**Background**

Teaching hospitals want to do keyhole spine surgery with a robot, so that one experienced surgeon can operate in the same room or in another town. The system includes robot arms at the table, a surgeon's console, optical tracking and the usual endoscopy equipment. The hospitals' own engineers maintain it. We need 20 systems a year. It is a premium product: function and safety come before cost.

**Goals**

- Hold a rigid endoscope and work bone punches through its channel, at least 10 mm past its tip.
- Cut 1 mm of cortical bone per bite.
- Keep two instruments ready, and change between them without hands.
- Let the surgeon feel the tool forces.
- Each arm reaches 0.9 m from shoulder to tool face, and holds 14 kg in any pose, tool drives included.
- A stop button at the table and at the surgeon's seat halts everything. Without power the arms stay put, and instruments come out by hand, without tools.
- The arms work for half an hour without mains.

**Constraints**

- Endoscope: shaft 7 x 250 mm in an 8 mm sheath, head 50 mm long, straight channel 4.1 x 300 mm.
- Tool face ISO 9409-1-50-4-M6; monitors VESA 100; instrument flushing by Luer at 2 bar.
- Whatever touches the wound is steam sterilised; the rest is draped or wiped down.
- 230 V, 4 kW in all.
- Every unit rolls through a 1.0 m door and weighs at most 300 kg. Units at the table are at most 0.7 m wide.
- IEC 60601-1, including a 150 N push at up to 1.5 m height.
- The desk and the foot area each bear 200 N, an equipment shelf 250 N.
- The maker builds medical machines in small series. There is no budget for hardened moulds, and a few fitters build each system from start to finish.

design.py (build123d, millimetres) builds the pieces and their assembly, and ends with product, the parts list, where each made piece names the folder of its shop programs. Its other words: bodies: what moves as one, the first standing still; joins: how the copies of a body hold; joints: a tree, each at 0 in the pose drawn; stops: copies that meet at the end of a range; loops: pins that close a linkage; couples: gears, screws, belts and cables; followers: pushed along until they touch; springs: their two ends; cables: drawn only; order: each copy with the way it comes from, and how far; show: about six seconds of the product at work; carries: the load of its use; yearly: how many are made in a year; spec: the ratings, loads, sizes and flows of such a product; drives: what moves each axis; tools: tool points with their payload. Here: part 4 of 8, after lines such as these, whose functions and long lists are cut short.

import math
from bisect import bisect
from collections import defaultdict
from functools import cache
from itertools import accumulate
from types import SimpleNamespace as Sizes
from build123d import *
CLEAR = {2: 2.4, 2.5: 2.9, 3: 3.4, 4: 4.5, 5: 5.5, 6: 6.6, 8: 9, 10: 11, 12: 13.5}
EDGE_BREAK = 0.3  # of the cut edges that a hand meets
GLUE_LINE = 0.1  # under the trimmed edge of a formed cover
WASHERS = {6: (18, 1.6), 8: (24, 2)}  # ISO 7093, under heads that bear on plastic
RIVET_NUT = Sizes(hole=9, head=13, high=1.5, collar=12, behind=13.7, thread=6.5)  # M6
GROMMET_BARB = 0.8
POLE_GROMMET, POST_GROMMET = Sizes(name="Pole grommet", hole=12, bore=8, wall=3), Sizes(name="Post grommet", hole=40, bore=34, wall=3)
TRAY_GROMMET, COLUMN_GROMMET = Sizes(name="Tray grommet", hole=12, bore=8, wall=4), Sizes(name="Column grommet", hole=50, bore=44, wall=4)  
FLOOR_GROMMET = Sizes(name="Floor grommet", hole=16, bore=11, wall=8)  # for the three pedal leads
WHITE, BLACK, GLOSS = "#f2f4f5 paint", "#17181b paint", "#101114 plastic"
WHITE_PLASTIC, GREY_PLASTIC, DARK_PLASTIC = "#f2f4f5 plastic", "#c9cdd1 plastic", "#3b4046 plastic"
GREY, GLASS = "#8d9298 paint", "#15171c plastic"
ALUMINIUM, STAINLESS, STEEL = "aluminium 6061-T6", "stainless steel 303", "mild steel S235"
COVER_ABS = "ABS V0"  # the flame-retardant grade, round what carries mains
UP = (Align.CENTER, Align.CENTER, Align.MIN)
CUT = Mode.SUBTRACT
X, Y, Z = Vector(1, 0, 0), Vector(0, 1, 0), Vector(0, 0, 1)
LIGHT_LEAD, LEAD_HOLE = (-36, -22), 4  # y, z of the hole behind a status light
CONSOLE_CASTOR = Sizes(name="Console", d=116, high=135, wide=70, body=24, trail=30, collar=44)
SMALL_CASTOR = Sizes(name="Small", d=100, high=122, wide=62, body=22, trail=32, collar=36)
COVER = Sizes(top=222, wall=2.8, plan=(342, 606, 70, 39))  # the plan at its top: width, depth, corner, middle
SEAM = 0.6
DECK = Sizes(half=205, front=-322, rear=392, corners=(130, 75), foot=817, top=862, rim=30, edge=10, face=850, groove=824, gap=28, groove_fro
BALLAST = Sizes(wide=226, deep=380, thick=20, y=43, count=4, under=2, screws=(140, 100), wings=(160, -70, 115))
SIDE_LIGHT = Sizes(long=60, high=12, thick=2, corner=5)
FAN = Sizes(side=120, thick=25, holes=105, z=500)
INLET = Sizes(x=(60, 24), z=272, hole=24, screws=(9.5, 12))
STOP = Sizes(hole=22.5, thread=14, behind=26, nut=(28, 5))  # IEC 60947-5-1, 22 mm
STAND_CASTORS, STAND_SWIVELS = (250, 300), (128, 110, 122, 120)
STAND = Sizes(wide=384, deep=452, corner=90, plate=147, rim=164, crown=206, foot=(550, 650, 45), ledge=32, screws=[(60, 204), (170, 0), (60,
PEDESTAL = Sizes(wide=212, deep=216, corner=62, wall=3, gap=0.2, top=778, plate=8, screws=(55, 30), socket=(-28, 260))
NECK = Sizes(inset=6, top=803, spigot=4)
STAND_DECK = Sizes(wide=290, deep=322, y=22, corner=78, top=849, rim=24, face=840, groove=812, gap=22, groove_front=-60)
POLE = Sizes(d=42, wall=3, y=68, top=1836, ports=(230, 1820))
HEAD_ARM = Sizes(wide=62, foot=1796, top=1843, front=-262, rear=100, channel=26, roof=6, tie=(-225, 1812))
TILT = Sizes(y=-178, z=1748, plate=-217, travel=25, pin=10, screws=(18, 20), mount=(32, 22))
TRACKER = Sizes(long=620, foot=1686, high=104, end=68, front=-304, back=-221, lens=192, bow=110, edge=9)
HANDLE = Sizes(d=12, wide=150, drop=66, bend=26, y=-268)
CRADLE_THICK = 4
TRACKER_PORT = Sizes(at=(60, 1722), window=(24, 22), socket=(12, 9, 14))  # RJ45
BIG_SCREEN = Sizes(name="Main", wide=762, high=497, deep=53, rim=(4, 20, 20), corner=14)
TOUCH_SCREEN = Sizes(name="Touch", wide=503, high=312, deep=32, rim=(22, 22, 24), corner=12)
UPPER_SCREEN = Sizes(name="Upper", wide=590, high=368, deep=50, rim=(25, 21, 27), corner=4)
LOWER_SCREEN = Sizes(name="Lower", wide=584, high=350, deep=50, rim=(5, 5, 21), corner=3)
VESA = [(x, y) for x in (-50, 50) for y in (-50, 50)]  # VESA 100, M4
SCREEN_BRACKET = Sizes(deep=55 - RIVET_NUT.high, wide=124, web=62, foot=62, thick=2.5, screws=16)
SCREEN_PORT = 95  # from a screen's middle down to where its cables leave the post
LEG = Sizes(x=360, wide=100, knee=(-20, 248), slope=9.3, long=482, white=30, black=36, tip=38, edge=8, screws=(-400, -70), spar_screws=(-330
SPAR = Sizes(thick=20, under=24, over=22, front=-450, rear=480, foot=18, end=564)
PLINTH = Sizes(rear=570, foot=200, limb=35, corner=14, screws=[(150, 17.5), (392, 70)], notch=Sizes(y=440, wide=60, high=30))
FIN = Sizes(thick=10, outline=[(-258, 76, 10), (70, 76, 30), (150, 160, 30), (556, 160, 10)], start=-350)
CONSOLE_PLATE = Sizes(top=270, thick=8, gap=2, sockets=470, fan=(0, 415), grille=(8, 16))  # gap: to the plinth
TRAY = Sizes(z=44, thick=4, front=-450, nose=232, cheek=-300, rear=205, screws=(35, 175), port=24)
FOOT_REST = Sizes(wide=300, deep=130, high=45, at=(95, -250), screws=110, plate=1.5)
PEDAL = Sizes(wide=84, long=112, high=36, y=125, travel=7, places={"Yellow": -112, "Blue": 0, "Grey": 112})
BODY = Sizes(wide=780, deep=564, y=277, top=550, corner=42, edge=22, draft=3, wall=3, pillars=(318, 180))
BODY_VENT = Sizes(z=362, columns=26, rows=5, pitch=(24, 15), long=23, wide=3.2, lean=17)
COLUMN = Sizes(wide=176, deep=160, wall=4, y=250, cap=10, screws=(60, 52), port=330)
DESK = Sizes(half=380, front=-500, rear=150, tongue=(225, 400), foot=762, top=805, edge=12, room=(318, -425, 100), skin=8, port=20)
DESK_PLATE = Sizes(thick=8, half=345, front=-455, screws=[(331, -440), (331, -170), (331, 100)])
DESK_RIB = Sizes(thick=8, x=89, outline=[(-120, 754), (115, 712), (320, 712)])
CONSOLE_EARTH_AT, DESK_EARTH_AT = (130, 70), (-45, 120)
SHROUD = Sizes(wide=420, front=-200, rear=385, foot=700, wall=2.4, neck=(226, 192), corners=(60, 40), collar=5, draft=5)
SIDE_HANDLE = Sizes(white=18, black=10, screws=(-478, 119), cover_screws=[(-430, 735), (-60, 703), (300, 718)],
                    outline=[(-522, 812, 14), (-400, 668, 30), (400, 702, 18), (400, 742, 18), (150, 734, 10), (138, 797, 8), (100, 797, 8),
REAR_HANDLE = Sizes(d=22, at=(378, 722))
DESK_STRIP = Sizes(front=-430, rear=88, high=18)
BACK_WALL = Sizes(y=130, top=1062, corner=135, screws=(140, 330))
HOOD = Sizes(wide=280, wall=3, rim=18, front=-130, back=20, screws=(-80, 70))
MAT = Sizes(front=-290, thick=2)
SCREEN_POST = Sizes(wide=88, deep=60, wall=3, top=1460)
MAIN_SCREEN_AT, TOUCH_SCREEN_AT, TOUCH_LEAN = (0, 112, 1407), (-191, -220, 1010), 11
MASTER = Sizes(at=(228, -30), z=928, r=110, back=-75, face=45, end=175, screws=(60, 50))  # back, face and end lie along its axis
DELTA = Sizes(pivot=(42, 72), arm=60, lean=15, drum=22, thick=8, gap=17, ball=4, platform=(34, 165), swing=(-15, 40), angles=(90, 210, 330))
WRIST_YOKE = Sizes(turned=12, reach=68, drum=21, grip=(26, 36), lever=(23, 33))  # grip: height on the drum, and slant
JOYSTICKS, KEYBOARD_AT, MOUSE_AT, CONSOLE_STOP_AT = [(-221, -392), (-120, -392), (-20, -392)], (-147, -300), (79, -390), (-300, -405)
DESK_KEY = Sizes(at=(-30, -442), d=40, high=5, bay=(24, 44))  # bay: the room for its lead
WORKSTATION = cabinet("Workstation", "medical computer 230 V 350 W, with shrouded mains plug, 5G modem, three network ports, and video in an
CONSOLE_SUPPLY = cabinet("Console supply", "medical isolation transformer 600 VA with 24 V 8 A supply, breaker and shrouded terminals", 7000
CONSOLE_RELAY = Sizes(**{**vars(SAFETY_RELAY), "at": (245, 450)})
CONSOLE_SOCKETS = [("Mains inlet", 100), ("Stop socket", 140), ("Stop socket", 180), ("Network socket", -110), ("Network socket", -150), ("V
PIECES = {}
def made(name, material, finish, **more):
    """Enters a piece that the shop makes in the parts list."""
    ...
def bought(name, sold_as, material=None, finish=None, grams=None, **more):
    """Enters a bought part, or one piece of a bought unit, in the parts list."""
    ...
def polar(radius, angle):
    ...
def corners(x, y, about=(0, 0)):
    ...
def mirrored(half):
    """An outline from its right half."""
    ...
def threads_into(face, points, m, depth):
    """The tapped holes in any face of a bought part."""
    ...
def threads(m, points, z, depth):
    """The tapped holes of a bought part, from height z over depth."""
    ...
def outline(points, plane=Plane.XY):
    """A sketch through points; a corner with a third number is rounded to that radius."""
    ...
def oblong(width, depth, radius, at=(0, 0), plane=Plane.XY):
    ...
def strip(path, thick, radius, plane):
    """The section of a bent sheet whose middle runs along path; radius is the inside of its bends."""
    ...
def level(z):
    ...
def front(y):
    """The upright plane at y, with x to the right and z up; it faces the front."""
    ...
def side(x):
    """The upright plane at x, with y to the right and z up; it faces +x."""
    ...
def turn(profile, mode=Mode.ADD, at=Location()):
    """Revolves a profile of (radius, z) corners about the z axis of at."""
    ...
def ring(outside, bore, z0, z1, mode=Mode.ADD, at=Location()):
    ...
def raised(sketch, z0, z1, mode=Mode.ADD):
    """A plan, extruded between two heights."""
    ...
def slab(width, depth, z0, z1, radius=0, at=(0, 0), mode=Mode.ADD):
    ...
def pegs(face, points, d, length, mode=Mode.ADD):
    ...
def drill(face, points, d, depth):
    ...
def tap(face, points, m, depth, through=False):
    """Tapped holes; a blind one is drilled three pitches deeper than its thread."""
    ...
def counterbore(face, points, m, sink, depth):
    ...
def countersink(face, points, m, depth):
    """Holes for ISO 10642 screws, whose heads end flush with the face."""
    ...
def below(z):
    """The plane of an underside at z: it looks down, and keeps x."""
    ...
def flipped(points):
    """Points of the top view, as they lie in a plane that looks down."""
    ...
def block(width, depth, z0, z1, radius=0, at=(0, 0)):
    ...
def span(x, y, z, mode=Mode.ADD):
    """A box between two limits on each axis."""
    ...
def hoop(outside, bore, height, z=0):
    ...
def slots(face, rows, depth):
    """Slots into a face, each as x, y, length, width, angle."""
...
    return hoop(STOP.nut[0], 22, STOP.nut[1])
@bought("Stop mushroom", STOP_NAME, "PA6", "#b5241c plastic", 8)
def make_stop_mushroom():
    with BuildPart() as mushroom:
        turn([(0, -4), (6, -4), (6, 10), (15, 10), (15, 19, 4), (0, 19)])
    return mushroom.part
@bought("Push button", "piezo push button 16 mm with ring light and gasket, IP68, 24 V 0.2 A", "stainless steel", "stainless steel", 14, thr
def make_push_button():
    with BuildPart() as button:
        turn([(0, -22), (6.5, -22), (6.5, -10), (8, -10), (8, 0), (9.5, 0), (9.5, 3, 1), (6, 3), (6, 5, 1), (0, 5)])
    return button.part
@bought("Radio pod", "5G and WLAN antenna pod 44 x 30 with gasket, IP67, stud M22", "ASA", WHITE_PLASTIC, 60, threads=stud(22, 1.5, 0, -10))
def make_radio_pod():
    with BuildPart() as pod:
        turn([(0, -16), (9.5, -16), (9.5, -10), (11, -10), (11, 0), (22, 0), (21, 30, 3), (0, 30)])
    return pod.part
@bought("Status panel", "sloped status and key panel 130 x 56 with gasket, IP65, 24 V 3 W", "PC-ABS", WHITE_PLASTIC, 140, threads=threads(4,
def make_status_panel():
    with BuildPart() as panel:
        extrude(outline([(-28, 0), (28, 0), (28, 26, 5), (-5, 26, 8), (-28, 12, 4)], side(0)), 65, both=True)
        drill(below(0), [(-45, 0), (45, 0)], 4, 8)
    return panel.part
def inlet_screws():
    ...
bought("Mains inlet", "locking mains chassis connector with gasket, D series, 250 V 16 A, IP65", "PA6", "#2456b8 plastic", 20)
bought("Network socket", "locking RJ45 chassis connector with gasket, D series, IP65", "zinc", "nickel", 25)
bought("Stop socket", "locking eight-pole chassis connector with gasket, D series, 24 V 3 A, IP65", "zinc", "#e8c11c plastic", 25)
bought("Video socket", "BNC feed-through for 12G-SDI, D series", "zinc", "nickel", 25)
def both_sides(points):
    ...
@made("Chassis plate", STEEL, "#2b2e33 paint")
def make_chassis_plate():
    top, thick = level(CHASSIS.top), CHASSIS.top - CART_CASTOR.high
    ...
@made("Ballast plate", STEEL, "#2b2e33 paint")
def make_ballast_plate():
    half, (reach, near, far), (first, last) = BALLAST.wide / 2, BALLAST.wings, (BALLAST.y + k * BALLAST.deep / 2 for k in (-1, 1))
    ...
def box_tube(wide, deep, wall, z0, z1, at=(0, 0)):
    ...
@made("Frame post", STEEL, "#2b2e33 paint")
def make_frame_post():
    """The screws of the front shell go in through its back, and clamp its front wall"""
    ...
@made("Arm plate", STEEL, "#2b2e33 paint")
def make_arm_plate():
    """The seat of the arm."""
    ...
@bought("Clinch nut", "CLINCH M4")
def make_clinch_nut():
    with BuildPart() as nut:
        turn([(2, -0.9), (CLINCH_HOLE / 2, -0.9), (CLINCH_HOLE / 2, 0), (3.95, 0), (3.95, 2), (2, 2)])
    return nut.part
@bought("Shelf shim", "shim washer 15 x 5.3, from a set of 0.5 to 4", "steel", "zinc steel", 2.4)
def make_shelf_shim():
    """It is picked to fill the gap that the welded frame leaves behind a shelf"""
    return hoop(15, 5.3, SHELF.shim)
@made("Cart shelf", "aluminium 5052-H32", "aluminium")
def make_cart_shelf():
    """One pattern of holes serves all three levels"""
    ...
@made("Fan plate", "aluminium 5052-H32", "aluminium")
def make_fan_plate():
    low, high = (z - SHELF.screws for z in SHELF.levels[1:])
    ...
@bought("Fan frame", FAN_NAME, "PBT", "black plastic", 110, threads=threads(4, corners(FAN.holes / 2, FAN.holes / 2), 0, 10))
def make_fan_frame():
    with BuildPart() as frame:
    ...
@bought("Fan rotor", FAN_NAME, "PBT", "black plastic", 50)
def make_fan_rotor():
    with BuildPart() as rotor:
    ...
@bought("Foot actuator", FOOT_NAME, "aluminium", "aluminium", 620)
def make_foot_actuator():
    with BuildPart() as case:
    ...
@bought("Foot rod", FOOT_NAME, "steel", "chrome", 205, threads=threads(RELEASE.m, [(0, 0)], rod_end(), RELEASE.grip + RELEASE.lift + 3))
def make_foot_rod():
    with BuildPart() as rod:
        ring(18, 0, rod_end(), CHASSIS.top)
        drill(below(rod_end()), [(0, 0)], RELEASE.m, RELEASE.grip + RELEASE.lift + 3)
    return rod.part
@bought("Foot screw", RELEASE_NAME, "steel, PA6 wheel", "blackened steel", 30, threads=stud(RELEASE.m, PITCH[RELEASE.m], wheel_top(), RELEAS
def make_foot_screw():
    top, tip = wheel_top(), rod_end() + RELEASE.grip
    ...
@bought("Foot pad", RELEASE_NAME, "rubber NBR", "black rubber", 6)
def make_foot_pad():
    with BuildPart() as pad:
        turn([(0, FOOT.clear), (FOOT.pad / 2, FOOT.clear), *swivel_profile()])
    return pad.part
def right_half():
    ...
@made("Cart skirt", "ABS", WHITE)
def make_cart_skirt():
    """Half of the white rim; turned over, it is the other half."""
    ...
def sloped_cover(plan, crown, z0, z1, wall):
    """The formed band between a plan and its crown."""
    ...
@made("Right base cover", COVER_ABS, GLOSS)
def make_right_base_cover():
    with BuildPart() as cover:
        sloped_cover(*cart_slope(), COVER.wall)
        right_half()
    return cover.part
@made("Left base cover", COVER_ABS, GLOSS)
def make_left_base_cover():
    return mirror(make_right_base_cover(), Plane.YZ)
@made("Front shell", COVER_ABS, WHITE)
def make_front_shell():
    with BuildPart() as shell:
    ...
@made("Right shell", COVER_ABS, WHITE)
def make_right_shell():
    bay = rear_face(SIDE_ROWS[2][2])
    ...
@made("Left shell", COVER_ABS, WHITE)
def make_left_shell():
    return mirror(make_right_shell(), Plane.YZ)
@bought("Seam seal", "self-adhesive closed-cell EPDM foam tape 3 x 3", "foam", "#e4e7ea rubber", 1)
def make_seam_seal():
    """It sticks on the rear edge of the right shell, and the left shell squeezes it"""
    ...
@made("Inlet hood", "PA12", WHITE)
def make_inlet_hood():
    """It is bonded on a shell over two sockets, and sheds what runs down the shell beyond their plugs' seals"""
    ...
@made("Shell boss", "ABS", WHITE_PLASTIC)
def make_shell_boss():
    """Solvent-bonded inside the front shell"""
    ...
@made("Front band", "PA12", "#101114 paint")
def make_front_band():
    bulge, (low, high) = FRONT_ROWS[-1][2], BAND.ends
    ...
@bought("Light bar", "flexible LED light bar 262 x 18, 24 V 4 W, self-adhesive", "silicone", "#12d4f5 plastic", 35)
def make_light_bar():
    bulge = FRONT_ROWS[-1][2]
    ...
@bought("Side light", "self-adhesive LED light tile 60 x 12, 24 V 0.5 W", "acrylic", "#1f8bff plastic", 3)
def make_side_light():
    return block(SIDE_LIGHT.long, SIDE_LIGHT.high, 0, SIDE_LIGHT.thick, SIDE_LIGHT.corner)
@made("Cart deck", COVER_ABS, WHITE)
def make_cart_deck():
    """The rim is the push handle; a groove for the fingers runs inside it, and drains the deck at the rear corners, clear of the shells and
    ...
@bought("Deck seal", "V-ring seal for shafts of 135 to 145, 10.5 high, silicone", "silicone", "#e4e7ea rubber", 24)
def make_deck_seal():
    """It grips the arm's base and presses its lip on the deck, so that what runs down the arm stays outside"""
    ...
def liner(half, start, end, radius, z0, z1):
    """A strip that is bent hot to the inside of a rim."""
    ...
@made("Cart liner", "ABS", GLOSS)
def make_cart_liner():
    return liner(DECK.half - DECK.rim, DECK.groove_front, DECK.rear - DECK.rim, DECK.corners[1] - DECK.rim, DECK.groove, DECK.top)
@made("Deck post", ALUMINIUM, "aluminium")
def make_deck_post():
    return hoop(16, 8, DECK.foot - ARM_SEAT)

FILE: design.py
# ================================================================ Tracker stand
def stand_plan(by=0):
    return oblong(STAND.wide - 2 * by, STAND.deep - 2 * by, STAND.corner - by)


def pedestal_plan(by=0):
    return oblong(PEDESTAL.wide - 2 * by, PEDESTAL.deep - 2 * by, PEDESTAL.corner - by)


def stand_ballast_screws():
    return [(0, k * BALLAST.screws[0]) for k in (-1, 1)]


@made("Stand plate", STEEL, "#2b2e33 paint")
def make_stand_plate():
    """Its weight and width keep the stand upright; the castors' threads are blind, since its rim lies open"""
    top, thick = level(STAND.plate), STAND.plate - SMALL_CASTOR.high
    with BuildPart() as plate:
        slab(*STAND.foot[:2], SMALL_CASTOR.high, STAND.plate, STAND.foot[2])
        chamfer(rims(plate), 1.5)
        drill(top, [(0, POLE.y)], POLE.d + 0.4, thick)
        drill(top, both_sides(STAND.screws), CLEAR[5], thick)
        tap(top, stand_ballast_screws(), 10, thick, through=True)
        tap(below(SMALL_CASTOR.high), corners(*STAND_CASTORS), 12, 16)
    return plate.part


@made("Stand skirt", "ABS", WHITE)
def make_stand_skirt():
    with BuildPart() as skirt:
        raised(stand_plan(), STAND.plate, STAND.rim)
        chamfer(rims(skirt), 1.5)
        raised(stand_plan(STAND.ledge), STAND.plate, STAND.rim, CUT)
        right_half()
        tap(level(STAND.rim), STAND.screws, 5, STAND.rim - STAND.plate, through=True)
    return skirt.part


def stand_slope():
    return stand_plan(2), (PEDESTAL.wide + 22, PEDESTAL.deep + 22, PEDESTAL.corner + 11, 0), STAND.rim, STAND.crown


@made("Stand cover", "ABS", GLOSS)
def make_stand_cover():
    with BuildPart() as cover:
        sloped_cover(*stand_slope(), COVER.wall)
        right_half()
    return cover.part


def pedestal_path():
    x, y = (PEDESTAL.wide - PEDESTAL.wall) / 2, (PEDESTAL.deep - PEDESTAL.wall) / 2
    return [(PEDESTAL.gap / 2, y), (x, y), (x, -y), (-x, -y), (-x, y), (-PEDESTAL.gap / 2, y)]


def pedestal_blank():
    """Rolled from one sheet, and welded down its back."""
    back, (x, z) = front(PEDESTAL.deep / 2 - PEDESTAL.wall), PEDESTAL.socket
    with BuildPart() as shell:
        extrude(strip(pedestal_path(), PEDESTAL.wall, PEDESTAL.corner - PEDESTAL.wall, level(STAND.plate)), PEDESTAL.top - STAND.plate, dir=Z)
        drill(back, [(x, z)], INLET.hole, PEDESTAL.wall)
        tap(back, [(x - u, z + v) for u, v in inlet_screws()], 3, PEDESTAL.wall, through=True)
    return shell.part


@made("Pedestal", "aluminium 5052-H32", WHITE)
def make_pedestal():
    return deburred(pedestal_blank(), PEDESTAL.wall)


def neck_screws():
    return corners(*PEDESTAL.screws, (0, -15))


@made("Pedestal plate", STEEL, "#2b2e33 paint")
def make_pedestal_plate():
    """Welded on the pole."""
    top = PEDESTAL.top - NECK.spigot
    with BuildPart() as plate:
        raised(pedestal_plan(PEDESTAL.wall + 0.6), top - PEDESTAL.plate, top)
        drill(level(top), [(0, POLE.y)], POLE.d + 0.4, PEDESTAL.plate)
        drill(level(top), [(0, -15)], 70, PEDESTAL.plate)
        tap(level(top), neck_screws(), 6, PEDESTAL.plate, through=True)
    return plate.part


@made("Stand pole", STEEL, WHITE)
def make_stand_pole():
    with BuildPart() as pole:
        ring(POLE.d, POLE.d - 2 * POLE.wall, SMALL_CASTOR.high + 3, POLE.top)
        drill(front(-POLE.d / 2), [(0, z) for z in POLE.ports], POLE_GROMMET.hole, POLE.d / 2)
    return pole.part


def make_pole_grommet():
    """It bends to the pole, whose axis is y."""
    g, bore, along = POLE_GROMMET, POLE.d - 2 * POLE.wall, Rot(90, 0, 0)
    with BuildPart() as grommet:
        ring(POLE.d + 4, bore - 4, -g.hole, g.hole, at=along)
        ring(g.hole + 5, g.bore, 0, POLE.d, Mode.INTERSECT)
        with BuildPart(mode=CUT):
            ring(POLE.d, 0, -g.hole, g.hole, at=along)
            ring(g.hole, 0, 0, POLE.d, CUT)
            with BuildPart(mode=CUT):
                ring(bore, 0, -g.hole, g.hole, at=along)
                ring(g.hole + 2 * GROMMET_BARB, 0, 0, POLE.d, Mode.INTERSECT)
    return grommet.part


@bought("Pole plug", "ribbed tube end plug for tube 42 x 3", "LDPE", "black plastic", 6)
def make_pole_plug():
    bore = POLE.d / 2 - POLE.wall
    with BuildPart() as plug:
        turn([(0, -3), (POLE.d / 2, -3, 1), (POLE.d / 2, 0), (bore + 0.04, 0), (bore + 0.04, 12, 1), (bore - 2, 12), (bore - 2, 0), (0, 0)])
    return plug.part


@made("Stand neck", "ABS", GLOSS)
def make_stand_neck():
    """Clamps the pedestal down onto the base plate."""
    with BuildPart() as neck:
        raised(pedestal_plan(), PEDESTAL.top, PEDESTAL.top + 3)
        raised(pedestal_plan(NECK.inset), PEDESTAL.top, NECK.top)
        drill(level(NECK.top), [(0, POLE.y)], POLE.d + 0.5, NECK.top - PEDESTAL.top)
        drill(level(NECK.top), [(0, -15)], 80, NECK.top - PEDESTAL.top)
        drill(level(NECK.top), neck_screws(), CLEAR[6], NECK.top - PEDESTAL.top)
    return neck.part


def stand_deck_plan(by=0):
    d = STAND_DECK
    return oblong(d.wide - 2 * by, d.deep - 2 * by, d.corner - by, (0, d.y))


@made("Stand deck", "ABS", WHITE)
def make_stand_deck():
    d = STAND_DECK
    inner, end, r = d.wide / 2 - d.rim, d.y + d.deep / 2 - d.rim, d.corner - d.rim
    with BuildPart() as deck:
        raised(stand_deck_plan(), NECK.top, d.top)
        fillet(rims(deck), DECK.edge)
        raised(stand_deck_plan(d.rim), d.face, d.top, CUT)
        groove = [(inner - d.gap, end - d.gap - 10, r - d.gap), (inner - d.gap, d.groove_front - 12, 9), (inner, d.groove_front - 12, 9), (inner, end, r)]
        raised(outline(mirrored(groove)), d.groove, d.face, CUT)
        slab(2 * (inner - r), d.gap + 6, NECK.top, d.groove, 9, (0, end - d.gap / 2 - 7), CUT)
        drill(level(d.face), [(0, POLE.y)], POLE.d + 0.5, d.face - NECK.top)
        drill(level(d.face), neck_screws(), CLEAR[6], d.face - NECK.top)
        drill(level(d.face), neck_screws(), WASHERS[6][0] + 1, d.face - NECK.top - 24)
    return deck.part


@made("Stand liner", "ABS", GLOSS)
def make_stand_liner():
    d = STAND_DECK
    return liner(d.wide / 2 - d.rim, d.groove_front, d.y + d.deep / 2 - d.rim, d.corner - d.rim, d.groove, d.top)


def tilt_screws():
    return corners(*TILT.screws, (0, TILT.y))


def pole_screws():
    return [(0, HEAD_ARM.rear, HEAD_ARM.foot + z) for z in (9, 31)]


@made("Head arm", ALUMINIUM, WHITE)
def make_head_arm():
    """The tracker's cable runs in the channel underneath, where a tie through the side holes holds it."""
    a, under = HEAD_ARM, below(HEAD_ARM.foot)
    with BuildPart() as arm:
        slab(a.wide, a.rear - a.front, a.foot, a.top, 12, (0, (a.front + a.rear) / 2))
        chamfer(rims(arm, ends=(-1,)), 2)
        drill(under, [(0, -POLE.y)], POLE.d + 0.1, POLE.top - a.foot)
        slab(a.channel, POLE.y - a.front - 14, a.foot, POLE.top, 8.5, (0, (POLE.y + a.front + 14) / 2), CUT)
        tap(under, flipped(tilt_screws()), 4, 10)
        drill(side(a.wide / 2), [a.tie], 8, a.wide)
        tap(Y, pole_screws(), 6, a.rear - POLE.y, through=True)
    return arm.part


TILT_NAME = "friction tilt head 25 degrees, 6 N m"


def tracker_screws():
    return corners(*TILT.mount, (0, TILT.z - 12))


@bought("Tilt head base", TILT_NAME, "aluminium", WHITE, 110)
def make_tilt_head_base():
    with BuildPart() as base:
        slab(2 * TILT.screws[0] + 12, 2 * TILT.screws[1] + 12, HEAD_ARM.foot - 5, HEAD_ARM.foot, 5, (0, TILT.y))
        for x in (-13, 7):
            extrude(outline([(TILT.y - 15, HEAD_ARM.foot), (TILT.y - 15, TILT.z - 16, 14), (TILT.y + 15, TILT.z - 16, 14), (TILT.y + 15, HEAD_ARM.foot)], side(x)), 6, dir=X)
        pegs(side(-7), [(TILT.y, TILT.z)], 8, 14)
        drill(side(13), [(TILT.y, TILT.z + TILT.pin)], 4, 26)
        drill(level(HEAD_ARM.foot), tilt_screws(), CLEAR[4], 5)
    return base.part


@bought("Tilt stop pin", "ISO2338 4x24")
def make_tilt_stop_pin():
    return make_dowel(4, 24)


@bought("Tilt head plate", TILT_NAME, "aluminium", WHITE, 120)
def make_tilt_head_plate():
    with BuildPart() as plate:
        extrude(oblong(2 * TILT.mount[0] + 14, 2 * TILT.mount[1] + 14, 6, (0, TILT.z - 12), front(TILT.plate + 5)), 5)
        extrude(outline([(TILT.plate + 5, TILT.z - 15), (TILT.y + 15, TILT.z - 15, 14), (TILT.y + 15, TILT.z + 15, 14), (TILT.plate + 5, TILT.z + 15)], side(0)), 7, both=True)
        drill(side(7), [(TILT.y, TILT.z)], 8.06, 14)
        with BuildSketch(side(7)) as track:
            SlotArc(Edge.make_circle(TILT.pin, Plane((TILT.y, TILT.z, 0)), 90 - TILT.travel, 90), 4.04)
        extrude(track.sketch, -14, mode=CUT)
        drill(front(TILT.plate), tracker_screws(), CLEAR[4], 5)
    return plate.part


def handle_ends():
    return [(k * HANDLE.wide / 2, HANDLE.y) for k in (-1, 1)]


def tracker_cradle_blank():
    """Carries the handle under the tracker."""
    t = CRADLE_THICK
    y, z = TRACKER.back + t / 2, TRACKER.foot - t / 2
    with BuildPart() as cradle:
        extrude(strip([(HANDLE.y - 12, z), (y, z), (y, TILT.z + 20)], t, t, side(0)), HANDLE.wide / 2 + 12, both=True)
        drill(front(TRACKER.back), tracker_screws(), CLEAR[4], t)
        extrude(oblong(*TRACKER_PORT.window, 4, TRACKER_PORT.at, front(TRACKER.back)), -t, mode=CUT)
        countersink(level(TRACKER.foot), handle_ends(), 4, t)
    return cradle.part


@made("Tracker cradle", "aluminium 5052-H32", WHITE)
def make_tracker_cradle():
    return deburred(tracker_cradle_blank(), CRADLE_THICK)


@made("Tracker handle", ALUMINIUM, WHITE)
def make_tracker_handle():
    x, low = HANDLE.wide / 2, HANDLE.d / 2 - HANDLE.drop
    with BuildPart() as handle:
        with BuildLine(Plane.XZ) as path:
            FilletPolyline((-x, 0), (-x, low), (x, low), (x, 0), radius=HANDLE.bend)
        with BuildSketch(), Locations((-x, 0)):
            Circle(HANDLE.d / 2)
        sweep(path=path.wire())
        tap(level(0), [(-x, 0), (x, 0)], 4, 12)
    return handle.part


TRACKER_NAME = "stereo infrared optical tracker, 0.12 mm, PoE 25 W"


def tracker_face(by, y):
    t = TRACKER
    half = [(t.long / 2 - by, t.foot + by, t.end / 2 - by - 1), (t.long / 2 - by, t.foot + t.end - by, t.end / 2 - by - 1), (70, t.foot + t.high - by, 600)]
    return outline(mirrored(half), front(y))


@bought("Tracker", TRACKER_NAME, "PC-ABS housing", WHITE_PLASTIC, 1600, threads=threads_into(Y, [(x, TRACKER.back, z) for x, z in tracker_screws()], 4, 10))
def make_tracker():
    with BuildPart() as bar:
        extrude(tracker_face(0, TRACKER.back), TRACKER.back - TRACKER.front, dir=-Y)
        fillet(rims(bar, Axis.Y, (0,)), TRACKER.edge)
        fillet(rims(bar, Axis.Y, (-1,)), 4)
        drill(Y, [(x, TRACKER.back, z) for x, z in tracker_screws()], 4, 10)
        extrude(oblong(*TRACKER_PORT.socket[:2], 0, TRACKER_PORT.at, front(TRACKER.back)), TRACKER_PORT.socket[2], mode=CUT)
    return bar.part


@bought("Tracker windows", TRACKER_NAME, "infrared filter glass", GLASS, 60)
def make_tracker_windows():
    with BuildPart() as windows:
        extrude(tracker_face(TRACKER.edge - 3, TRACKER.front), 1.5, dir=-Y)
        with BuildSketch(front(TRACKER.front)), Locations(*[(k * (TRACKER.lens + TRACKER.bow), TRACKER.foot + TRACKER.end / 2 + 4) for k in (-1, 1)]):
            Circle(TRACKER.bow)
        extrude(amount=2, mode=Mode.INTERSECT)
    return windows.part


@bought("Tracker fascia", TRACKER_NAME, "PC", "#d3d7dc plastic", 40)
def make_tracker_fascia():
    z, x = TRACKER.foot, TRACKER.lens - 22
    with BuildPart() as fascia:
        extrude(outline(mirrored([(60, z + 14, 500), (x - 8, z + 34, 30), (x + 4, z + 77, 4), (62, z + 93, 400)]), front(TRACKER.front)), 1.5, dir=-Y)
        for u in (-98, 98):
            extrude(outline([(u - 44, z + 48, 2), (u + 48, z + 48, 2), (u + 38, z + 65, 2), (u - 44, z + 65, 2)], front(TRACKER.front - 1.5)), 1, dir=Y, mode=CUT)
    return fascia.part


# ================================================================ Screens
def make_screen_case(s):
    """Its glass lies in z = 0 and looks along z; y is up."""
    with BuildPart() as case:
        slab(s.wide, s.high, -22, 0, s.corner)
        chamfer(rims(case, ends=(-1,)), 1.5)
        loft([oblong(s.wide - 30, s.high - 30, 10, plane=level(-22)), oblong(s.wide - 160, s.high - 120, 30, plane=level(-s.deep))])
        add(make_screen_glass(s, 1), mode=CUT)
        drill(below(-s.deep), VESA, 4, 10)
    return case.part


def make_screen_glass(s, room=0):
    across, top, foot = s.rim
    return block(s.wide - 2 * (across - room), s.high - top - foot + 2 * room, -2, 0, 1 + room, (0, (foot - top) / 2))


for _s, _sold_as, _case, _glass, _grams in ((BIG_SCREEN, "32 inch 4K medical monitor with camera, 230 V 90 W", WHITE_PLASTIC, "#1d2029 plastic", 10500),
                                            (TOUCH_SCREEN, "21.5 inch touch monitor with desk stand, 24 V 30 W", "#1b1d21 plastic", "#3f4a60 plastic", 3600),
                                            (UPPER_SCREEN, "24 inch endoscopy monitor, 230 V 60 W", WHITE_PLASTIC, GLASS, 6000),
                                            (LOWER_SCREEN, "24 inch navigation monitor, 230 V 45 W", WHITE_PLASTIC, "#2a2d42 plastic", 5000)):
    bought(f"{_s.name} screen", _sold_as, "PC-ABS housing", _case, _grams, threads=threads(4, VESA, -_s.deep, 10))
    bought(f"{_s.name} screen glass", _sold_as, "glass", _glass, round(_s.wide * _s.high / 250))

@bought("Camera bar", PIECES["Main screen"]["bought"], "PC", GLOSS, 90)
def make_camera_bar():
    low = -BIG_SCREEN.high / 2
    with BuildPart() as bar:
        extrude(outline(mirrored([(92, low - 16, 6), (104, low)]), level(-20)), 20, dir=Z)
        slab(44, 24, 0, 2, 6.5, (0, low + 5))
    return bar.part


def touch_screen_place():
    return Pos(*TOUCH_SCREEN_AT) * Rot(90 - TOUCH_LEAN, 0, 0)


def stand_screws():
    return [(TOUCH_SCREEN_AT[0] + x, -130) for x in (-45, 45)]


@bought("Touch screen stand", PIECES["Touch screen"]["bought"], "aluminium", WHITE_PLASTIC, 900, threads=threads(5, stand_screws(), DESK.top, 9))
def make_touch_screen_stand():
    x, back = TOUCH_SCREEN_AT[0], touch_screen_place() * Pos(0, 0, -TOUCH_SCREEN.deep)
    with BuildPart() as stand:
        slab(200, 160, DESK.top, DESK.top + 12, 25, (x, -140))
        extrude(outline([(-205, DESK.top + 12), (-140, DESK.top + 12), (-150, TOUCH_SCREEN_AT[2] + 55, 15), (-205, TOUCH_SCREEN_AT[2] + 55)], side(x)), 60, both=True)
        with Locations(back):
            Box(300, 330, 80, align=UP, mode=CUT)
        drill(below(DESK.top), flipped(stand_screws()), 5, 9)
    return stand.part


def screen_bracket_blank():
    """A top hat between a post and a screen's VESA 100 holes"""
    b = SCREEN_BRACKET
    near, far, web = -b.thick / 2, b.thick / 2 - b.deep, b.web / 2
    with BuildPart() as bracket:
        extrude(strip([(-b.foot, near), (-web, near), (-web, far), (web, far), (web, near), (b.foot, near)], b.thick, b.thick, side(0)), b.wide / 2, both=True)
        drill(level(0), VESA, CLEAR[4], b.thick)
        drill(level(b.thick - b.deep), [(0, k * b.screws) for k in (-1, 1)], CLEAR[6], b.thick)
    return bracket.part


@made("Screen bracket", "steel DC01", WHITE)
def make_screen_bracket():
    return deburred(screen_bracket_blank(), SCREEN_BRACKET.thick)


@bought("Rivet nut", "blind rivet nut M6, flat head, sheet 0.5-3, steel", "steel", "zinc steel", 4.7, set=True, threads=threads(6, [(0, 0)], -RIVET_NUT.behind, RIVET_NUT.thread))
def make_rivet_nut():
    n, wall = RIVET_NUT, SCREEN_POST.wall
    r, neck = n.hole / 2, n.thread - n.behind
    with BuildPart() as nut:
        turn([(3.6, n.high), (n.head / 2, n.high), (n.head / 2, 0), (r, 0), (r, -wall), (n.collar / 2, -wall), (n.collar / 2, -wall - 1.5), (r, -wall - 1.5), (r, -n.behind), (3, -n.behind), (3, neck), (3.6, neck)])
    return nut.part


def screen_post(wide, deep, z0, z1, middles):
    """A tube with holes for two rivet nuts at each bracket, and a port for the cables under it; the edges of its open end are broken."""
    box_tube(wide, deep, SCREEN_POST.wall, z0, z1)
    chamfer(edges().group_by(Axis.Z)[-1], EDGE_BREAK)
    drill(front(-deep / 2), [(0, z + k * SCREEN_BRACKET.screws) for z in middles for k in (-1, 1)], RIVET_NUT.hole, SCREEN_POST.wall)
    drill(front(-deep / 2), [(0, z - SCREEN_PORT) for z in middles], POST_GROMMET.hole, SCREEN_POST.wall)


# ================================================================ Surgeon console: base
def leg_place():
    """z = 0 is the seam between a leg's two covers, y = 0 its knee."""
    return Pos(0, *LEG.knee) * Rot(LEG.slope, 0, 0)


def on_leg(y, z):
    return tuple((leg_place() * Pos(0, y, z)).position)[1:]


def at_knee(z):
    """The height at the knee of what lies z above the seam."""
    return LEG.knee[1] + z / math.cos(math.radians(LEG.slope))


def under_leg(y, z):
    return y, at_knee(z) + (y - LEG.knee[0]) * math.tan(math.radians(LEG.slope))


def limbs():
    return LEG.knee[0] + PLINTH.limb / 2, PLINTH.rear - PLINTH.limb / 2


@made("Console spar", STEEL, "#2b2e33 paint")
def make_console_spar():
    """The steel inside a leg, with both castor feet"""
    s, low, knee = SPAR, CONSOLE_CASTOR.high, LEG.knee[0]
    with BuildPart() as spar:
        profile = [(s.front - s.foot, low), (s.front + s.foot, low), (*under_leg(s.front + s.foot, -s.under), 5), (knee, at_knee(-s.under)), (s.rear - s.foot, at_knee(-s.under), 12),
                   (s.rear - s.foot, low), (s.rear + s.foot, low), (s.rear + s.foot, at_knee(-s.under), 5), (s.end, at_knee(-s.under)), (s.end, CONSOLE_PLATE.top), (knee, CONSOLE_PLATE.top),
                   (*under_leg(s.front - s.foot, s.over - 0.5), 10)]
        extrude(outline(profile, side(0)), s.thick / 2, both=True)
        tap(-Z, [(0, y, low) for y in (s.front, s.rear)], 12, 18)
        tap(-Z, [(0, y, at_knee(-s.under)) for y in limbs()], 5, 10)
        tap(Plane(leg_place() * Pos(0, 0, -s.under) * OVER), [(0, -y) for y in LEG.spar_screws], 5, 10)
        tap(side(s.thick / 2), tray_screws(), 8, s.thick, through=True)
    return spar.part


def leg_cover(z0, z1):
    """A cover's plan, with the round tip, and some length past the knee for the mitre."""
    raised(outline(mirrored([(LEG.wide / 2, -LEG.long, LEG.tip), (LEG.wide / 2, 30)])), z0, z1)


def leg_mitre():
    with Locations(Rot(-LEG.slope, 0, 0) * Pos(0, -SEAM / 2, 0)):
        Box(2 * LEG.wide, 100, 200, align=(Align.CENTER, Align.MIN, Align.CENTER), mode=CUT)


def leg_screws():
    return both_sides([(30, y) for y in LEG.screws])


def spar_channel(z0, z1):
    slab(SPAR.thick + 1, LEG.long + 30, z0, z1, 6.5, (0, 30 - LEG.long / 2), CUT)


@made("Lower leg cover", "ABS", WHITE)
def make_lower_leg_cover():
    with BuildPart() as cover:
        leg_cover(-LEG.white, 0)
        chamfer(rims(cover, ends=(0,)), 2)
        leg_mitre()
        spar_channel(-SPAR.under, 0)
        slab(SPAR.thick + 1, 2 * SPAR.foot + 20, -LEG.white, 0, 6.5, (0, 43 - LEG.long), CUT)
        drill(level(0), leg_screws() + [(0, y) for y in LEG.spar_screws], CLEAR[5], LEG.white)
    return cover.part


@made("Upper leg cover", "ABS", "#17181b paint")
def make_upper_leg_cover():
    with BuildPart() as cover:
        leg_cover(0, LEG.black)
        fillet(rims(cover, ends=(-1,)), LEG.edge)
        leg_mitre()
        spar_channel(0, SPAR.over + 0.5)
        tap(below(0), flipped(leg_screws()), 5, 13)
    return cover.part


def plinth_middle():
    return (LEG.knee[0] + PLINTH.rear) / 2


def plinth_screws():
    return [(x, y) for x, back in PLINTH.screws for y in (LEG.knee[0] + back, PLINTH.rear - back)]


def plinth_plan():
    return outline(mirrored([(LEG.x + LEG.wide / 2, LEG.knee[0]), (LEG.x + LEG.wide / 2, PLINTH.rear)]))


def plinth_opening(z0, z1, channel):
    """Leaves the right half of a frame, with notches for the spar."""
    deep = PLINTH.rear - LEG.knee[0]
    slab(2 * LEG.x + SPAR.thick + 2, deep - 2 * PLINTH.limb, z0, z1, 6.5, (0, plinth_middle()), CUT)
    slab(SPAR.thick + 2, deep, *channel, 0, (LEG.x, plinth_middle()), CUT)
    right_half()


@made("Console skirt", "ABS", WHITE)
def make_console_skirt():
    with BuildPart() as skirt:
        raised(plinth_plan(), PLINTH.foot, LEG.knee[1])
        plinth_opening(PLINTH.foot, LEG.knee[1], (at_knee(-SPAR.under), LEG.knee[1]))
        slab(14, PLINTH.notch.wide, LEG.knee[1] - PLINTH.notch.high, LEG.knee[1], 6.5, (LEG.x + LEG.wide / 2, PLINTH.notch.y), CUT)
        drill(level(LEG.knee[1]), plinth_screws() + [(LEG.x, y) for y in limbs()], CLEAR[5], LEG.knee[1] - PLINTH.foot)
    return skirt.part


def plinth_top():
    return round(at_knee(LEG.black), 1)


@made("Console plinth", "ABS", "#17181b paint")
def make_console_plinth():
    with BuildPart() as plinth:
        raised(plinth_plan(), LEG.knee[1], plinth_top())
        fillet(plinth.edges().group_by(Axis.Z)[-1].filter_by(Axis.Y), LEG.edge)
        plinth_opening(LEG.knee[1], plinth_top(), (LEG.knee[1], CONSOLE_PLATE.top + 0.5))
        tap(below(LEG.knee[1]), flipped(plinth_screws()), 5, 14)
    return plinth.part


@made("Console fin", "ABS", WHITE)
def make_console_fin():
    knee = LEG.knee[0] - SEAM
    with BuildPart() as fin:
        extrude(outline([under_leg(FIN.start, -LEG.white), *FIN.outline, (FIN.outline[-1][0], PLINTH.foot), (knee, PLINTH.foot), under_leg(knee, -LEG.white)]), FIN.thick, dir=Z)
    return fin.part


def tray_screws():
    return [(y, LEG.knee[1] - 4) for y in TRAY.screws]


def rest_screws():
    return [(FOOT_REST.at[0] + k * FOOT_REST.screws, FOOT_REST.at[1]) for k in (-1, 1)]


def pedal_screws(x=0, y=0):
    return [(x, y + k * 35) for k in (-1, 1)]


def pedal_tray_blank():
    t, half, z, top = TRAY.thick, LEG.x - SPAR.thick / 2, TRAY.z + TRAY.thick / 2, LEG.knee[1] + 10
    flat, (first, last) = half - 2 * t, TRAY.screws
    with BuildPart() as tray:
        extrude(strip([(t / 2 - half, top), (t / 2 - half, z), (half - t / 2, z), (half - t / 2, top)], t, t, front(TRAY.rear - 3 * t)), TRAY.rear - 3 * t - TRAY.cheek)
        extrude(outline([(TRAY.cheek, TRAY.z + 22), (*under_leg(TRAY.cheek + 70, -LEG.white - 9), 25), (*under_leg(-150, -LEG.white - 9), 40), (first - 14, PLINTH.foot - 5, 3),
                         (first - 14, top), (TRAY.cheek, top)], side(0)), 2 * half, both=True, mode=CUT)
        extrude(strip([(0, z), (TRAY.rear - t / 2, z), (TRAY.rear - t / 2, top - 10)], t, t, side(0)), flat - 4, both=True)
        raised(outline(mirrored([(TRAY.nose, TRAY.front, 90), (flat - 4, TRAY.cheek - 18, 30), (flat - 4, TRAY.cheek)])), TRAY.z, TRAY.z + t)
        drill(side(half), tray_screws(), CLEAR[8], 2 * half)
        drill(level(TRAY.z + t), rest_screws() + [point for x in PEDAL.places.values() for point in pedal_screws(x, PEDAL.y)], CLEAR[5], t)
        drill(front(TRAY.rear - t), [(x, TRAY.z + TRAY.port) for x in PEDAL.places.values()], TRAY_GROMMET.hole, t)
    return tray.part


@made("Pedal tray", STEEL, "#17181b paint")
def make_pedal_tray():
    return deburred(pedal_tray_blank(), TRAY.thick)


@made("Foot rest", "ABS", "#17181b paint")
def make_foot_rest():
    with BuildPart() as rest:
        slab(FOOT_REST.wide, FOOT_REST.deep, 0, FOOT_REST.high, 16)
        slab(2 * FOOT_REST.screws - 30, FOOT_REST.deep - 24, 0, FOOT_REST.high - 8, 12, mode=CUT)
        tap(below(0), [(k * FOOT_REST.screws, 0) for k in (-1, 1)], 5, 14)
    return rest.part


def foot_plate_blank():
    return block(FOOT_REST.wide - 8, FOOT_REST.deep - 8, 0, FOOT_REST.plate, 12)


@made("Foot plate", "stainless steel 304", "#d4d8db paint")
def make_foot_plate():
    return deburred(foot_plate_blank(), FOOT_REST.plate)


def make_pedal_base():
    with BuildPart() as base:
        slab(PEDAL.wide - 8, PEDAL.long - 8, 0, 9, 6)
        slab(PEDAL.wide - 30, 16, 0, PEDAL.high - 10, 0, (0, PEDAL.long / 2 - 14))
        pegs(side(5 - PEDAL.wide / 2), [(PEDAL.long / 2 - 14, 20)], 5, PEDAL.wide - 10)
        drill(below(0), pedal_screws(), 5, 8)
    return base.part


def make_pedal_treadle():
    y = PEDAL.long / 2
    with BuildPart() as treadle:
        extrude(outline([(-y, 14), (y, 4), (y, PEDAL.high, 8), (-y, PEDAL.high - 3, 12)], side(0)), PEDAL.wide / 2, both=True)
        span((3.5 - PEDAL.wide / 2, PEDAL.wide / 2 - 3.5), (3 - y, y), (0, PEDAL.high - 8), CUT)
        for k in (-1, 1):
            span((k * (PEDAL.wide / 2 - 14.9), k * (PEDAL.wide / 2 - 3)), (y - 21, y - 7), (13, PEDAL.high - 6))
        drill(side(PEDAL.wide / 2 - 4.9), [(y - 14, 20)], 5.08, PEDAL.wide - 9.8)
    return treadle.part


for _colour, _finish in (("Yellow", "#e8b51c plastic"), ("Blue", "#1447d6 plastic"), ("Grey", "#7f8993 plastic")):
    _sold_as = f"medical foot switch, {_colour.lower()}, spring return, two contacts, 24 V 1 A, IP68"
    bought(f"{_colour} pedal base", _sold_as, "PA6", "black plastic", 130, threads=threads(5, pedal_screws(), 0, 8))
    bought(f"{_colour} pedal", _sold_as, "PA6", _finish, 90)


# ================================================================ Surgeon console: body, column and desk
enter_cabinets(WORKSTATION, CONSOLE_SUPPLY)


def pillar_points():
    return corners(*BODY.pillars, (0, BODY.y))


@made("Console plate", STEEL, "#2b2e33 paint")
def make_console_plate():
    """Joins the spars, carries column and electrics, and fills the plinth's opening, so that no finger reaches the mains from below"""
    p, top = CONSOLE_PLATE, level(CONSOLE_PLATE.top)
    with BuildPart() as plate:
        slab(2 * LEG.x - SPAR.thick, PLINTH.rear - LEG.knee[0] - 2 * (PLINTH.limb + p.gap), p.top - p.thick, p.top, 3, (0, plinth_middle()))
        drill(top, [(0, COLUMN.y)], FLOOR_GROMMET.hole, p.thick)
        drill(top, pillar_points(), CLEAR[6], p.thick)
        slots(top, fan_grille(), p.thick)
        drill(top, cabinet_screws(WORKSTATION) + cabinet_screws(CONSOLE_SUPPLY) + cabinet_screws(CONSOLE_RELAY) + console_fan_screws(), CLEAR[4], p.thick)
        drill(top, plate_sockets(), INLET.hole, p.thick)
        tap(top, [(x + u, y - v) for x, y in plate_sockets() for u, v in inlet_screws()], 3, p.thick, through=True)
        tap(top, [CONSOLE_EARTH_AT], 4, p.thick, through=True)
    return plate.part


def plate_sockets():
    return [(x, CONSOLE_PLATE.sockets) for _, x in CONSOLE_SOCKETS]


def console_fan_screws():
    return corners(FAN.holes / 2, FAN.holes / 2, CONSOLE_PLATE.fan)


def fan_grille():
    """Slots that are too narrow for a finger."""
    (x, y), (wide, pitch), r = CONSOLE_PLATE.fan, CONSOLE_PLATE.grille, FAN.side / 2 - 3
    return [(x, y + k * pitch, round(2 * math.sqrt(r * r - (k * pitch) ** 2)), wide, 0) for k in range(-3, 4)]


@made("Console column", STEEL, WHITE)
def make_console_column():
    with BuildPart() as column:
        box_tube(COLUMN.wide, COLUMN.deep, COLUMN.wall, CONSOLE_PLATE.top, DESK.foot - COLUMN.cap)
        drill(front(-COLUMN.deep / 2), [(0, COLUMN.port)], COLUMN_GROMMET.hole, COLUMN.wall)
        drill(side(COLUMN.wide / 2), [(0, CONSOLE_PLATE.top + 200)], 25, COLUMN.wide)
    return column.part


@made("Column cap", STEEL, WHITE)
def make_column_cap():
    with BuildPart() as cap:
        slab(COLUMN.wide, COLUMN.deep, DESK.foot - COLUMN.cap, DESK.foot, 2 * COLUMN.wall)
        slab(70, 124, DESK.foot - COLUMN.cap, DESK.foot, 15, mode=CUT)
        tap(level(DESK.foot), corners(*COLUMN.screws), 8, COLUMN.cap, through=True)
    return cap.part


def body_skin(wall=0, beyond=0):
    lean, foot, top = math.tan(math.radians(BODY.draft)), plinth_top() - beyond, BODY.top - wall
    with BuildPart() as body:
        by = wall - lean * beyond
        extrude(oblong(BODY.wide - 2 * by, BODY.deep - 2 * by, BODY.corner - by, (0, BODY.y), level(foot)), top - foot, taper=BODY.draft)
        fillet(rims(body, ends=(-1,)), BODY.edge - wall)
    return body.part


def body_front():
    """The plane in which the vents are cut: it lies parallel to the body's back."""
    return Plane(Pos(0, BODY.y - BODY.deep / 2 - 10, BODY_VENT.z) * Rot(90 + BODY.draft, 0, 0))


def body_vents():
    v = BODY_VENT
    return [((i - (v.columns - 1) / 2) * v.pitch[0], (k - (v.rows - 1) / 2) * v.pitch[1], v.long, v.wide, v.lean * (-1) ** i) for i in range(v.columns) for k in range(v.rows)]


@made("Console body", COVER_ABS, WHITE)
def make_console_body():
    """For service it slides up the column, clear of the electrics. The fan blows some 25 litres a second through it: 13 K at 400 W."""
    with BuildPart() as body:
        add(body_skin())
        add(body_skin(BODY.wall, 1), mode=CUT)
        split(bisect_by=level(plinth_top() + GLUE_LINE))
        slab(COLUMN.wide + 2, COLUMN.deep + 2, BODY.top - 10, BODY.top, 9, (0, COLUMN.y), CUT)
        slots(body_front(), body_vents(), 30)
    return body.part


@made("Body pillar", "ABS", WHITE_PLASTIC)
def make_body_pillar():
    """Solvent-bonded under the body's top"""
    with BuildPart() as pillar:
        ring(25, 0, 0, BODY.top - BODY.wall - CONSOLE_PLATE.top)
        tap(below(0), [(0, 0)], 6, 16)
    return pillar.part


def desk_plate_plan(more=0):
    p = DESK_PLATE
    return outline(mirrored([(p.half + more, p.front - more, 15 + more), (p.half + more, 115 + more, 15 + more), (100 + more, 115 + more, 15 - more), (100 + more, 333 + more, 12 + more)]))


@made("Desk plate", ALUMINIUM, WHITE)
def make_desk_plate():
    top = level(DESK.foot + DESK_PLATE.thick)
    with BuildPart() as plate:
        raised(desk_plate_plan(), DESK.foot, DESK.foot + DESK_PLATE.thick)
        for y, deep in ((COLUMN.y + 4, 36), (COLUMN.y - 48, 28)):
            slab(56, deep, DESK.foot, DESK.foot + DESK_PLATE.thick, 10, (0, y), CUT)
        drill(top, corners(*COLUMN.screws, (0, COLUMN.y)), CLEAR[8], DESK_PLATE.thick)
        drill(top, both_sides(DESK_PLATE.screws), CLEAR[6], DESK_PLATE.thick)
        drill(top, [CONSOLE_STOP_AT], STOP.hole, DESK_PLATE.thick)
        tap(top, [DESK_EARTH_AT], 4, DESK_PLATE.thick, through=True)
    return plate.part


@made("Desk rib", ALUMINIUM, WHITE)
def make_desk_rib():
    """Welded under the desk plate, it carries the overhang back to the column"""
    (near, _), *_, (far, _) = DESK_RIB.outline
    with BuildPart() as rib:
        raised(outline([*((y, z, 5) for y, z in DESK_RIB.outline), (far, DESK.foot), (near, DESK.foot)]), 0, DESK_RIB.thick)
    return rib.part


@made("Console post", ALUMINIUM, WHITE)
def make_console_post():
    p = SCREEN_POST
    with BuildPart() as post:
        screen_post(p.wide, p.deep, DESK.foot + DESK_PLATE.thick, p.top, [MAIN_SCREEN_AT[2]])
    return post.part


def shroud_body(wall=0, beyond=(0, 0)):
    """The funnel from the desk down to its collar round the column; with a wall, the room inside it, which runs on beyond both ends."""
    s, drop = SHROUD, DESK.foot - SHROUD.foot
    rim, neck = (s.wide / 2, -s.front, s.rear), (s.neck[0] / 2, s.neck[1] / 2 - COLUMN.y, s.neck[1] / 2 + COLUMN.y)

    def at(z):
        share = (DESK.foot - z) / drop
        half, near, far = (a + (b - a) * share - wall * math.hypot(1, (a - b) / drop) for a, b in zip(rim, neck))
        return Pos(0, 0, z) * oblong(2 * half, near + far, s.corners[0] + (s.corners[1] - s.corners[0]) * share - wall, (0, (far - near) / 2))

    def collar(z):
        by = wall + (s.foot - z) * math.tan(math.radians(s.draft))
        return oblong(s.neck[0] - 2 * by, s.neck[1] - 2 * by, s.corners[1] - by, (0, COLUMN.y), level(z))

    with BuildPart() as body:
        loft([at(DESK.foot + beyond[0]), at(s.foot)], ruled=True)
        loft([collar(s.foot + 3 * wall), collar(s.foot - s.collar - beyond[1])], ruled=True)
    return body.part


@made("Desk shroud", "ABS", WHITE)
def make_desk_shroud():
    with BuildPart() as shroud:
        add(shroud_body())
        add(shroud_body(SHROUD.wall, (1, 1)), mode=CUT)
        split(bisect_by=level(DESK.foot - GLUE_LINE), keep=Keep.BOTTOM)
    return shroud.part


def wall_screws():
    return both_sides([(x, (BACK_WALL.y + DESK.rear) / 2) for x in BACK_WALL.screws])


def hood_screws():
    return [(MASTER.at[0] + k * (HOOD.wide - HOOD.rim) / 2, y) for k in (-1, 1) for y in HOOD.screws]


def master_screws():
    return corners(*MASTER.screws, MASTER.at)


def desk_holes():
    """Where the leads of keyboard, touch screen and master handle go down."""
    return [(KEYBOARD_AT[0], KEYBOARD_AT[1] + 68), (TOUCH_SCREEN_AT[0], -40), (MASTER.at[0], 80)]


@made("Desk", "ABS", WHITE)
def make_desk():
    """For service it lifts up the post, once the handle covers, the rear handle and the main screen are unscrewed."""
    d, top, seat = DESK, level(DESK.top), DESK.foot + DESK_PLATE.thick
    (half, near, far), roof, thick = d.room, d.top - d.skin, d.top - d.foot
    with BuildPart() as desk:
        raised(outline(mirrored([(d.half, d.front, 14), (d.half, d.rear + 12, 14), (d.tongue[0], d.rear + 12, 30), (*d.tongue, 30)])), d.foot, d.top)
        fillet(rims(desk), d.edge)
        raised(desk_plate_plan(0.5), d.foot, seat, CUT)
        raised(outline(mirrored([(half, near, 20), (half, far, 20), (80, far, 20), (80, COLUMN.y + 68, 12)])), seat, roof, CUT)
        slab(SCREEN_POST.wide + 1, SCREEN_POST.deep + 1 + RIVET_NUT.high, roof, d.top, 6.5, (0, COLUMN.y - RIVET_NUT.high / 2), CUT)
        slab(*DESK_KEY.bay, seat, roof, 11, (DESK_KEY.at[0], DESK_KEY.at[1] + DESK_KEY.bay[0] / 2), CUT)
        drill(top, [DESK_KEY.at], LEAD_HOLE, d.skin)
        drill(top, desk_holes(), d.port, d.skin)
        counterbore(below(d.foot), flipped(stand_screws() + wall_screws() + hood_screws() + master_screws()), 5, thick - d.skin, thick)
        tap(top, JOYSTICKS, 22, d.skin, through=True)
        tap(below(seat), flipped(both_sides(DESK_PLATE.screws)), 6, 16)
        for k in (-1, 1):
            tap(k * X, [(k * d.half, y, (d.foot + d.top) / 2) for y in SIDE_HANDLE.screws], 6, 18)
            drill(k * X, [(k * d.half, 0, (d.foot + d.top) / 2)], 6, d.half - half)
    return desk.part


@made("Desk strip", "acrylic", GLOSS)
def make_desk_strip():
    """Lies along the desk's edge between the posts of a handle, flush round the side light."""
    s, light = DESK_STRIP, SIDE_LIGHT
    with BuildPart() as band:
        slab(s.rear - s.front, s.high, 0, light.thick, 4, ((s.front + s.rear) / 2, 0))
        slab(light.long + 0.6, light.high + 0.6, 0, light.thick, light.corner + 0.3, mode=CUT)
    return band.part


def handle_plate(thick):
    raised(outline(SIDE_HANDLE.outline), 0, thick)


def handle_holes():
    return [(y, (DESK.foot + DESK.top) / 2) for y in SIDE_HANDLE.screws]


@made("Handle core", ALUMINIUM, "#17181b paint")
def make_handle_core():
    """Countersunk on both faces, so that it serves left and right."""
    with BuildPart() as core:
        handle_plate(SIDE_HANDLE.black)
        countersink(level(SIDE_HANDLE.black), [*handle_holes(), REAR_HANDLE.at], 6, SIDE_HANDLE.black)
        countersink(below(0), flipped([*handle_holes(), REAR_HANDLE.at]), 6, SIDE_HANDLE.black)
        countersink(level(SIDE_HANDLE.black), SIDE_HANDLE.cover_screws, 4, SIDE_HANDLE.black)
        countersink(below(0), flipped(SIDE_HANDLE.cover_screws), 4, SIDE_HANDLE.black)
    return core.part


@made("Handle cover", "ABS", WHITE)
def make_handle_cover():
    """The right one; it is screwed on from inside."""
    with BuildPart() as cover:
        handle_plate(SIDE_HANDLE.white)
        fillet(rims(cover), 4)
        tap(below(0), flipped(SIDE_HANDLE.cover_screws), 4, 11)
    return cover.part


@made("Left handle cover", "ABS", WHITE)
def make_left_handle_cover():
    return mirror(make_handle_cover(), Plane.XY)


@made("Rear handle", ALUMINIUM, WHITE)
def make_rear_handle():
    with BuildPart() as bar:
        ring(REAR_HANDLE.d, 0, -DESK.half, DESK.half)
        tap(level(DESK.half), [(0, 0)], 6, 20)
        tap(below(-DESK.half), [(0, 0)], 6, 20)
    return bar.part


@made("Back wall", "ABS", WHITE)
def make_back_wall():
    w, half = BACK_WALL, MASTER.at[0] + HOOD.wide / 2
    with BuildPart() as wall:
        extrude(outline(mirrored([(half, DESK.top), (half, w.top, w.corner)]), front(DESK.rear)), DESK.rear - w.y, dir=-Y)
        tap(below(DESK.top), flipped(wall_screws()), 5, 15)
    return wall.part


def arch(by, y):
    half = HOOD.wide / 2 - by
    return outline([(MASTER.at[0] - half, DESK.top), (MASTER.at[0] + half, DESK.top), (MASTER.at[0] + half, BACK_WALL.top - by, half - 5), (MASTER.at[0] - half, BACK_WALL.top - by, half - 5)], front(y))


@made("Master hood", "PA12", WHITE)
def make_master_hood():
    """The arch round the master handle; its front edge sweeps back toward the top."""
    deep = BACK_WALL.y - HOOD.front
    with BuildPart() as hood:
        extrude(arch(0, BACK_WALL.y), deep, dir=-Y)
        extrude(arch(HOOD.wall, BACK_WALL.y), deep, dir=-Y, mode=CUT)
        with BuildPart():
            extrude(arch(1, BACK_WALL.y), deep, dir=-Y)
            extrude(arch(HOOD.rim, BACK_WALL.y), deep, dir=-Y, mode=CUT)
            extrude(outline([(HOOD.front, DESK.top), (BACK_WALL.y, DESK.top), (BACK_WALL.y, DESK.top + 16), (HOOD.front + 12, DESK.top + 16), (HOOD.back + 6, BACK_WALL.top),
                             (HOOD.back, BACK_WALL.top)], side(0)), DESK.half, dir=X, mode=Mode.INTERSECT)
        extrude(outline([(HOOD.front, DESK.top), (HOOD.back, BACK_WALL.top), (HOOD.front, BACK_WALL.top)], side(0)), DESK.half, dir=X, mode=CUT)
        drill(below(DESK.top), flipped(hood_screws()), 6, 12)
    return hood.part


@bought("Hood insert", "INSERT M5x10")
def make_hood_insert():
    return hoop(6, 5, 10, -10)


@made("Bay mat", "rubber EPDM", "black rubber")
def make_bay_mat():
    deep = BACK_WALL.y - 1 - MAT.front
    with BuildPart() as mat:
        slab(HOOD.wide - 2 * HOOD.rim - 2, deep, 0, MAT.thick, 10, (MASTER.at[0], MAT.front + deep / 2))
        slab(2 * MASTER.screws[0] + 52, 2 * MASTER.screws[1] + 62, 0, MAT.thick, 26, MASTER.at, CUT)
        drill(level(MAT.thick), desk_holes()[2:], DESK.port, MAT.thick)
    return mat.part


MASTER_NAME = "seven-axis force feedback master device with servo motors, 12 N, 24 V 90 W, USB"


def master_axis():
    """z points at the surgeon."""
    return Pos(*MASTER.at, MASTER.z) * Rot(90, 0, 0)


def delta_elbow():
    """Radius and place along the axis."""
    out, ahead = polar(DELTA.arm, DELTA.lean)
    return DELTA.pivot[0] + out, DELTA.pivot[1] + ahead


def delta_pin(radius, z):
    """A place in an arm's plane; z runs across the arm."""
    return Pos(radius, 0, z) * Rot(90, 0, 0)


def cross_bar(at):
    """Two ball studs, for a pair of rods."""
    ring(3, 0, -DELTA.gap, DELTA.gap, at=at)
    ring(8, 0, 8 - DELTA.gap, DELTA.gap - 8, at=at)
    with Locations(*[at * Pos(0, 0, k * DELTA.gap) for k in (-1, 1)]):
        Sphere(DELTA.ball)


@bought("Master base", MASTER_NAME, "aluminium", "#b4bccb paint", 2900, threads=threads(5, master_screws(), DESK.top, 10))
def make_master_base():
    """The foot, and the round housing with three motors and the bearings of their arms."""
    m, (radius, z), cheek = MASTER, DELTA.pivot, DELTA.thick / 2 + 0.2
    with BuildPart() as base:
        slab(2 * m.screws[0] + 50, 2 * m.screws[1] + 60, DESK.top, DESK.top + 16, 25, m.at)
        slab(90, 80, DESK.top, m.z, 20, m.at)
        turn([(0, m.back), (m.r - 25, m.back), (m.r, m.back + 25, 6), (m.r, m.face + 10, 4), (m.r - 14, m.face + 10), (m.r - 24, m.face), (0, m.face)], at=master_axis())
        for angle in DELTA.angles:
            pivot = master_axis() * Rot(0, 0, angle) * delta_pin(radius, z)
            for start in (cheek, -cheek - 6):
                extrude(oblong(18, z - m.face + 18, 8, (0, (m.face - z) / 2), Plane(pivot).offset(start)), 6)
            ring(6, 0, -cheek, cheek, at=pivot)
        drill(below(DESK.top), flipped(master_screws()), 5, 10)
    return base.part


@bought("Master arm", MASTER_NAME, "aluminium", "#b4bccb paint", 55)
def make_master_arm():
    """Its hub is the drum of a cable drive."""
    pivot = delta_pin(*DELTA.pivot)
    with BuildPart() as arm:
        with BuildSketch(Plane(pivot)):
            Circle(DELTA.drum)
            SlotCenterPoint(polar(DELTA.arm / 2, DELTA.lean), (0, 0), 14)
            Circle(3.05, mode=CUT)
        extrude(amount=DELTA.thick / 2, both=True)
        cross_bar(delta_pin(*delta_elbow()))
    return arm.part


def rod_length():
    return math.dist(delta_elbow(), DELTA.platform)


@bought("Master rod", MASTER_NAME, "aluminium", "#8d9298 paint", 8)
def make_master_rod():
    with BuildPart() as rod:
        pegs(side(0), [(0, 0)], 4.6, rod_length())
        with Locations((0, 0, 0), (rod_length(), 0, 0)):
            Cylinder(DELTA.ball + 2.5, 5)
            Sphere(DELTA.ball + 0.05, mode=CUT)
    return rod.part


@bought("Master stem", MASTER_NAME, "aluminium", WHITE_PLASTIC, 90)
def make_master_stem():
    """The platform: the three pairs of rods move it in and out, up and sideways, and keep it square."""
    (radius, z), end = DELTA.platform, MASTER.end
    with BuildPart() as stem:
        turn([(0, z - 6), (24, z - 6, 2), (24, end, 3), (5, end), (5, end + 10), (0, end + 10)], at=master_axis())
        for angle in DELTA.angles:
            at = master_axis() * Rot(0, 0, angle)
            pegs(Plane(at * Pos(0, 0, z) * Rot(0, 90, 0)), [(0, 0)], 7, radius)
            cross_bar(at * delta_pin(radius, z))
    return stem.part


def yoke_place():
    """y runs along the yoke."""
    return master_axis() * Pos(0, 0, MASTER.end + 7) * Rot(0, 0, WRIST_YOKE.turned)


def grip_place():
    """z runs along the grip, and y toward the finger lever."""
    high, slant = WRIST_YOKE.grip
    return yoke_place() * Pos(0, WRIST_YOKE.reach, high) * Rot(0, 0, slant) * Rot(0, -90, 0)


@bought("Master yoke", MASTER_NAME, "aluminium", WHITE_PLASTIC, 35)
def make_master_yoke():
    w, at = WRIST_YOKE, yoke_place()
    with BuildPart() as yoke:
        turn([(5.05, -6.9), (16, -6.9), (16, 7, 2), (0, 7), (0, 3.1), (5.05, 3.1)], at=at)
        turn([(0, 10), (6, 10), (6, w.reach - w.drum - 0.1), (4, w.reach - w.drum - 0.1), (4, w.reach), (0, w.reach)], at=at * Rot(-90, 0, 0))
    return yoke.part


@bought("Master drum", MASTER_NAME, "aluminium", "#121316 plastic", 60)
def make_master_drum():
    w = WRIST_YOKE
    with BuildPart() as drum:
        turn([(0, -9), (w.drum, -9, 3), (w.drum, 50, 5), (0, 50)], at=yoke_place() * Pos(0, w.reach, 0))
        ring(8.1, 0, 0, w.reach + 0.1, CUT, yoke_place() * Rot(-90, 0, 0))
        ring(10, 0, 0, w.drum + 15, at=grip_place())
    return drum.part


def lever_pin():
    return grip_place() * Pos(0, *WRIST_YOKE.lever) * Rot(0, 90, 0)


@bought("Master grip", MASTER_NAME, "aluminium, rubber coated", "#121316 plastic", 110)
def make_master_grip():
    """It holds the motor of the finger lever."""
    root = WRIST_YOKE.drum + 0.1
    with BuildPart() as grip:
        turn([(5.05, root), (17, root, 1), (19, 70), (17, 100, 5), (0, 100), (0, root + 15), (5.05, root + 15)], at=grip_place())
        with Locations(lever_pin() * Pos(0, -3, 0)):
            Box(10, 16, 5)
        ring(4, 0, -7, 7, at=lever_pin())
    return grip.part
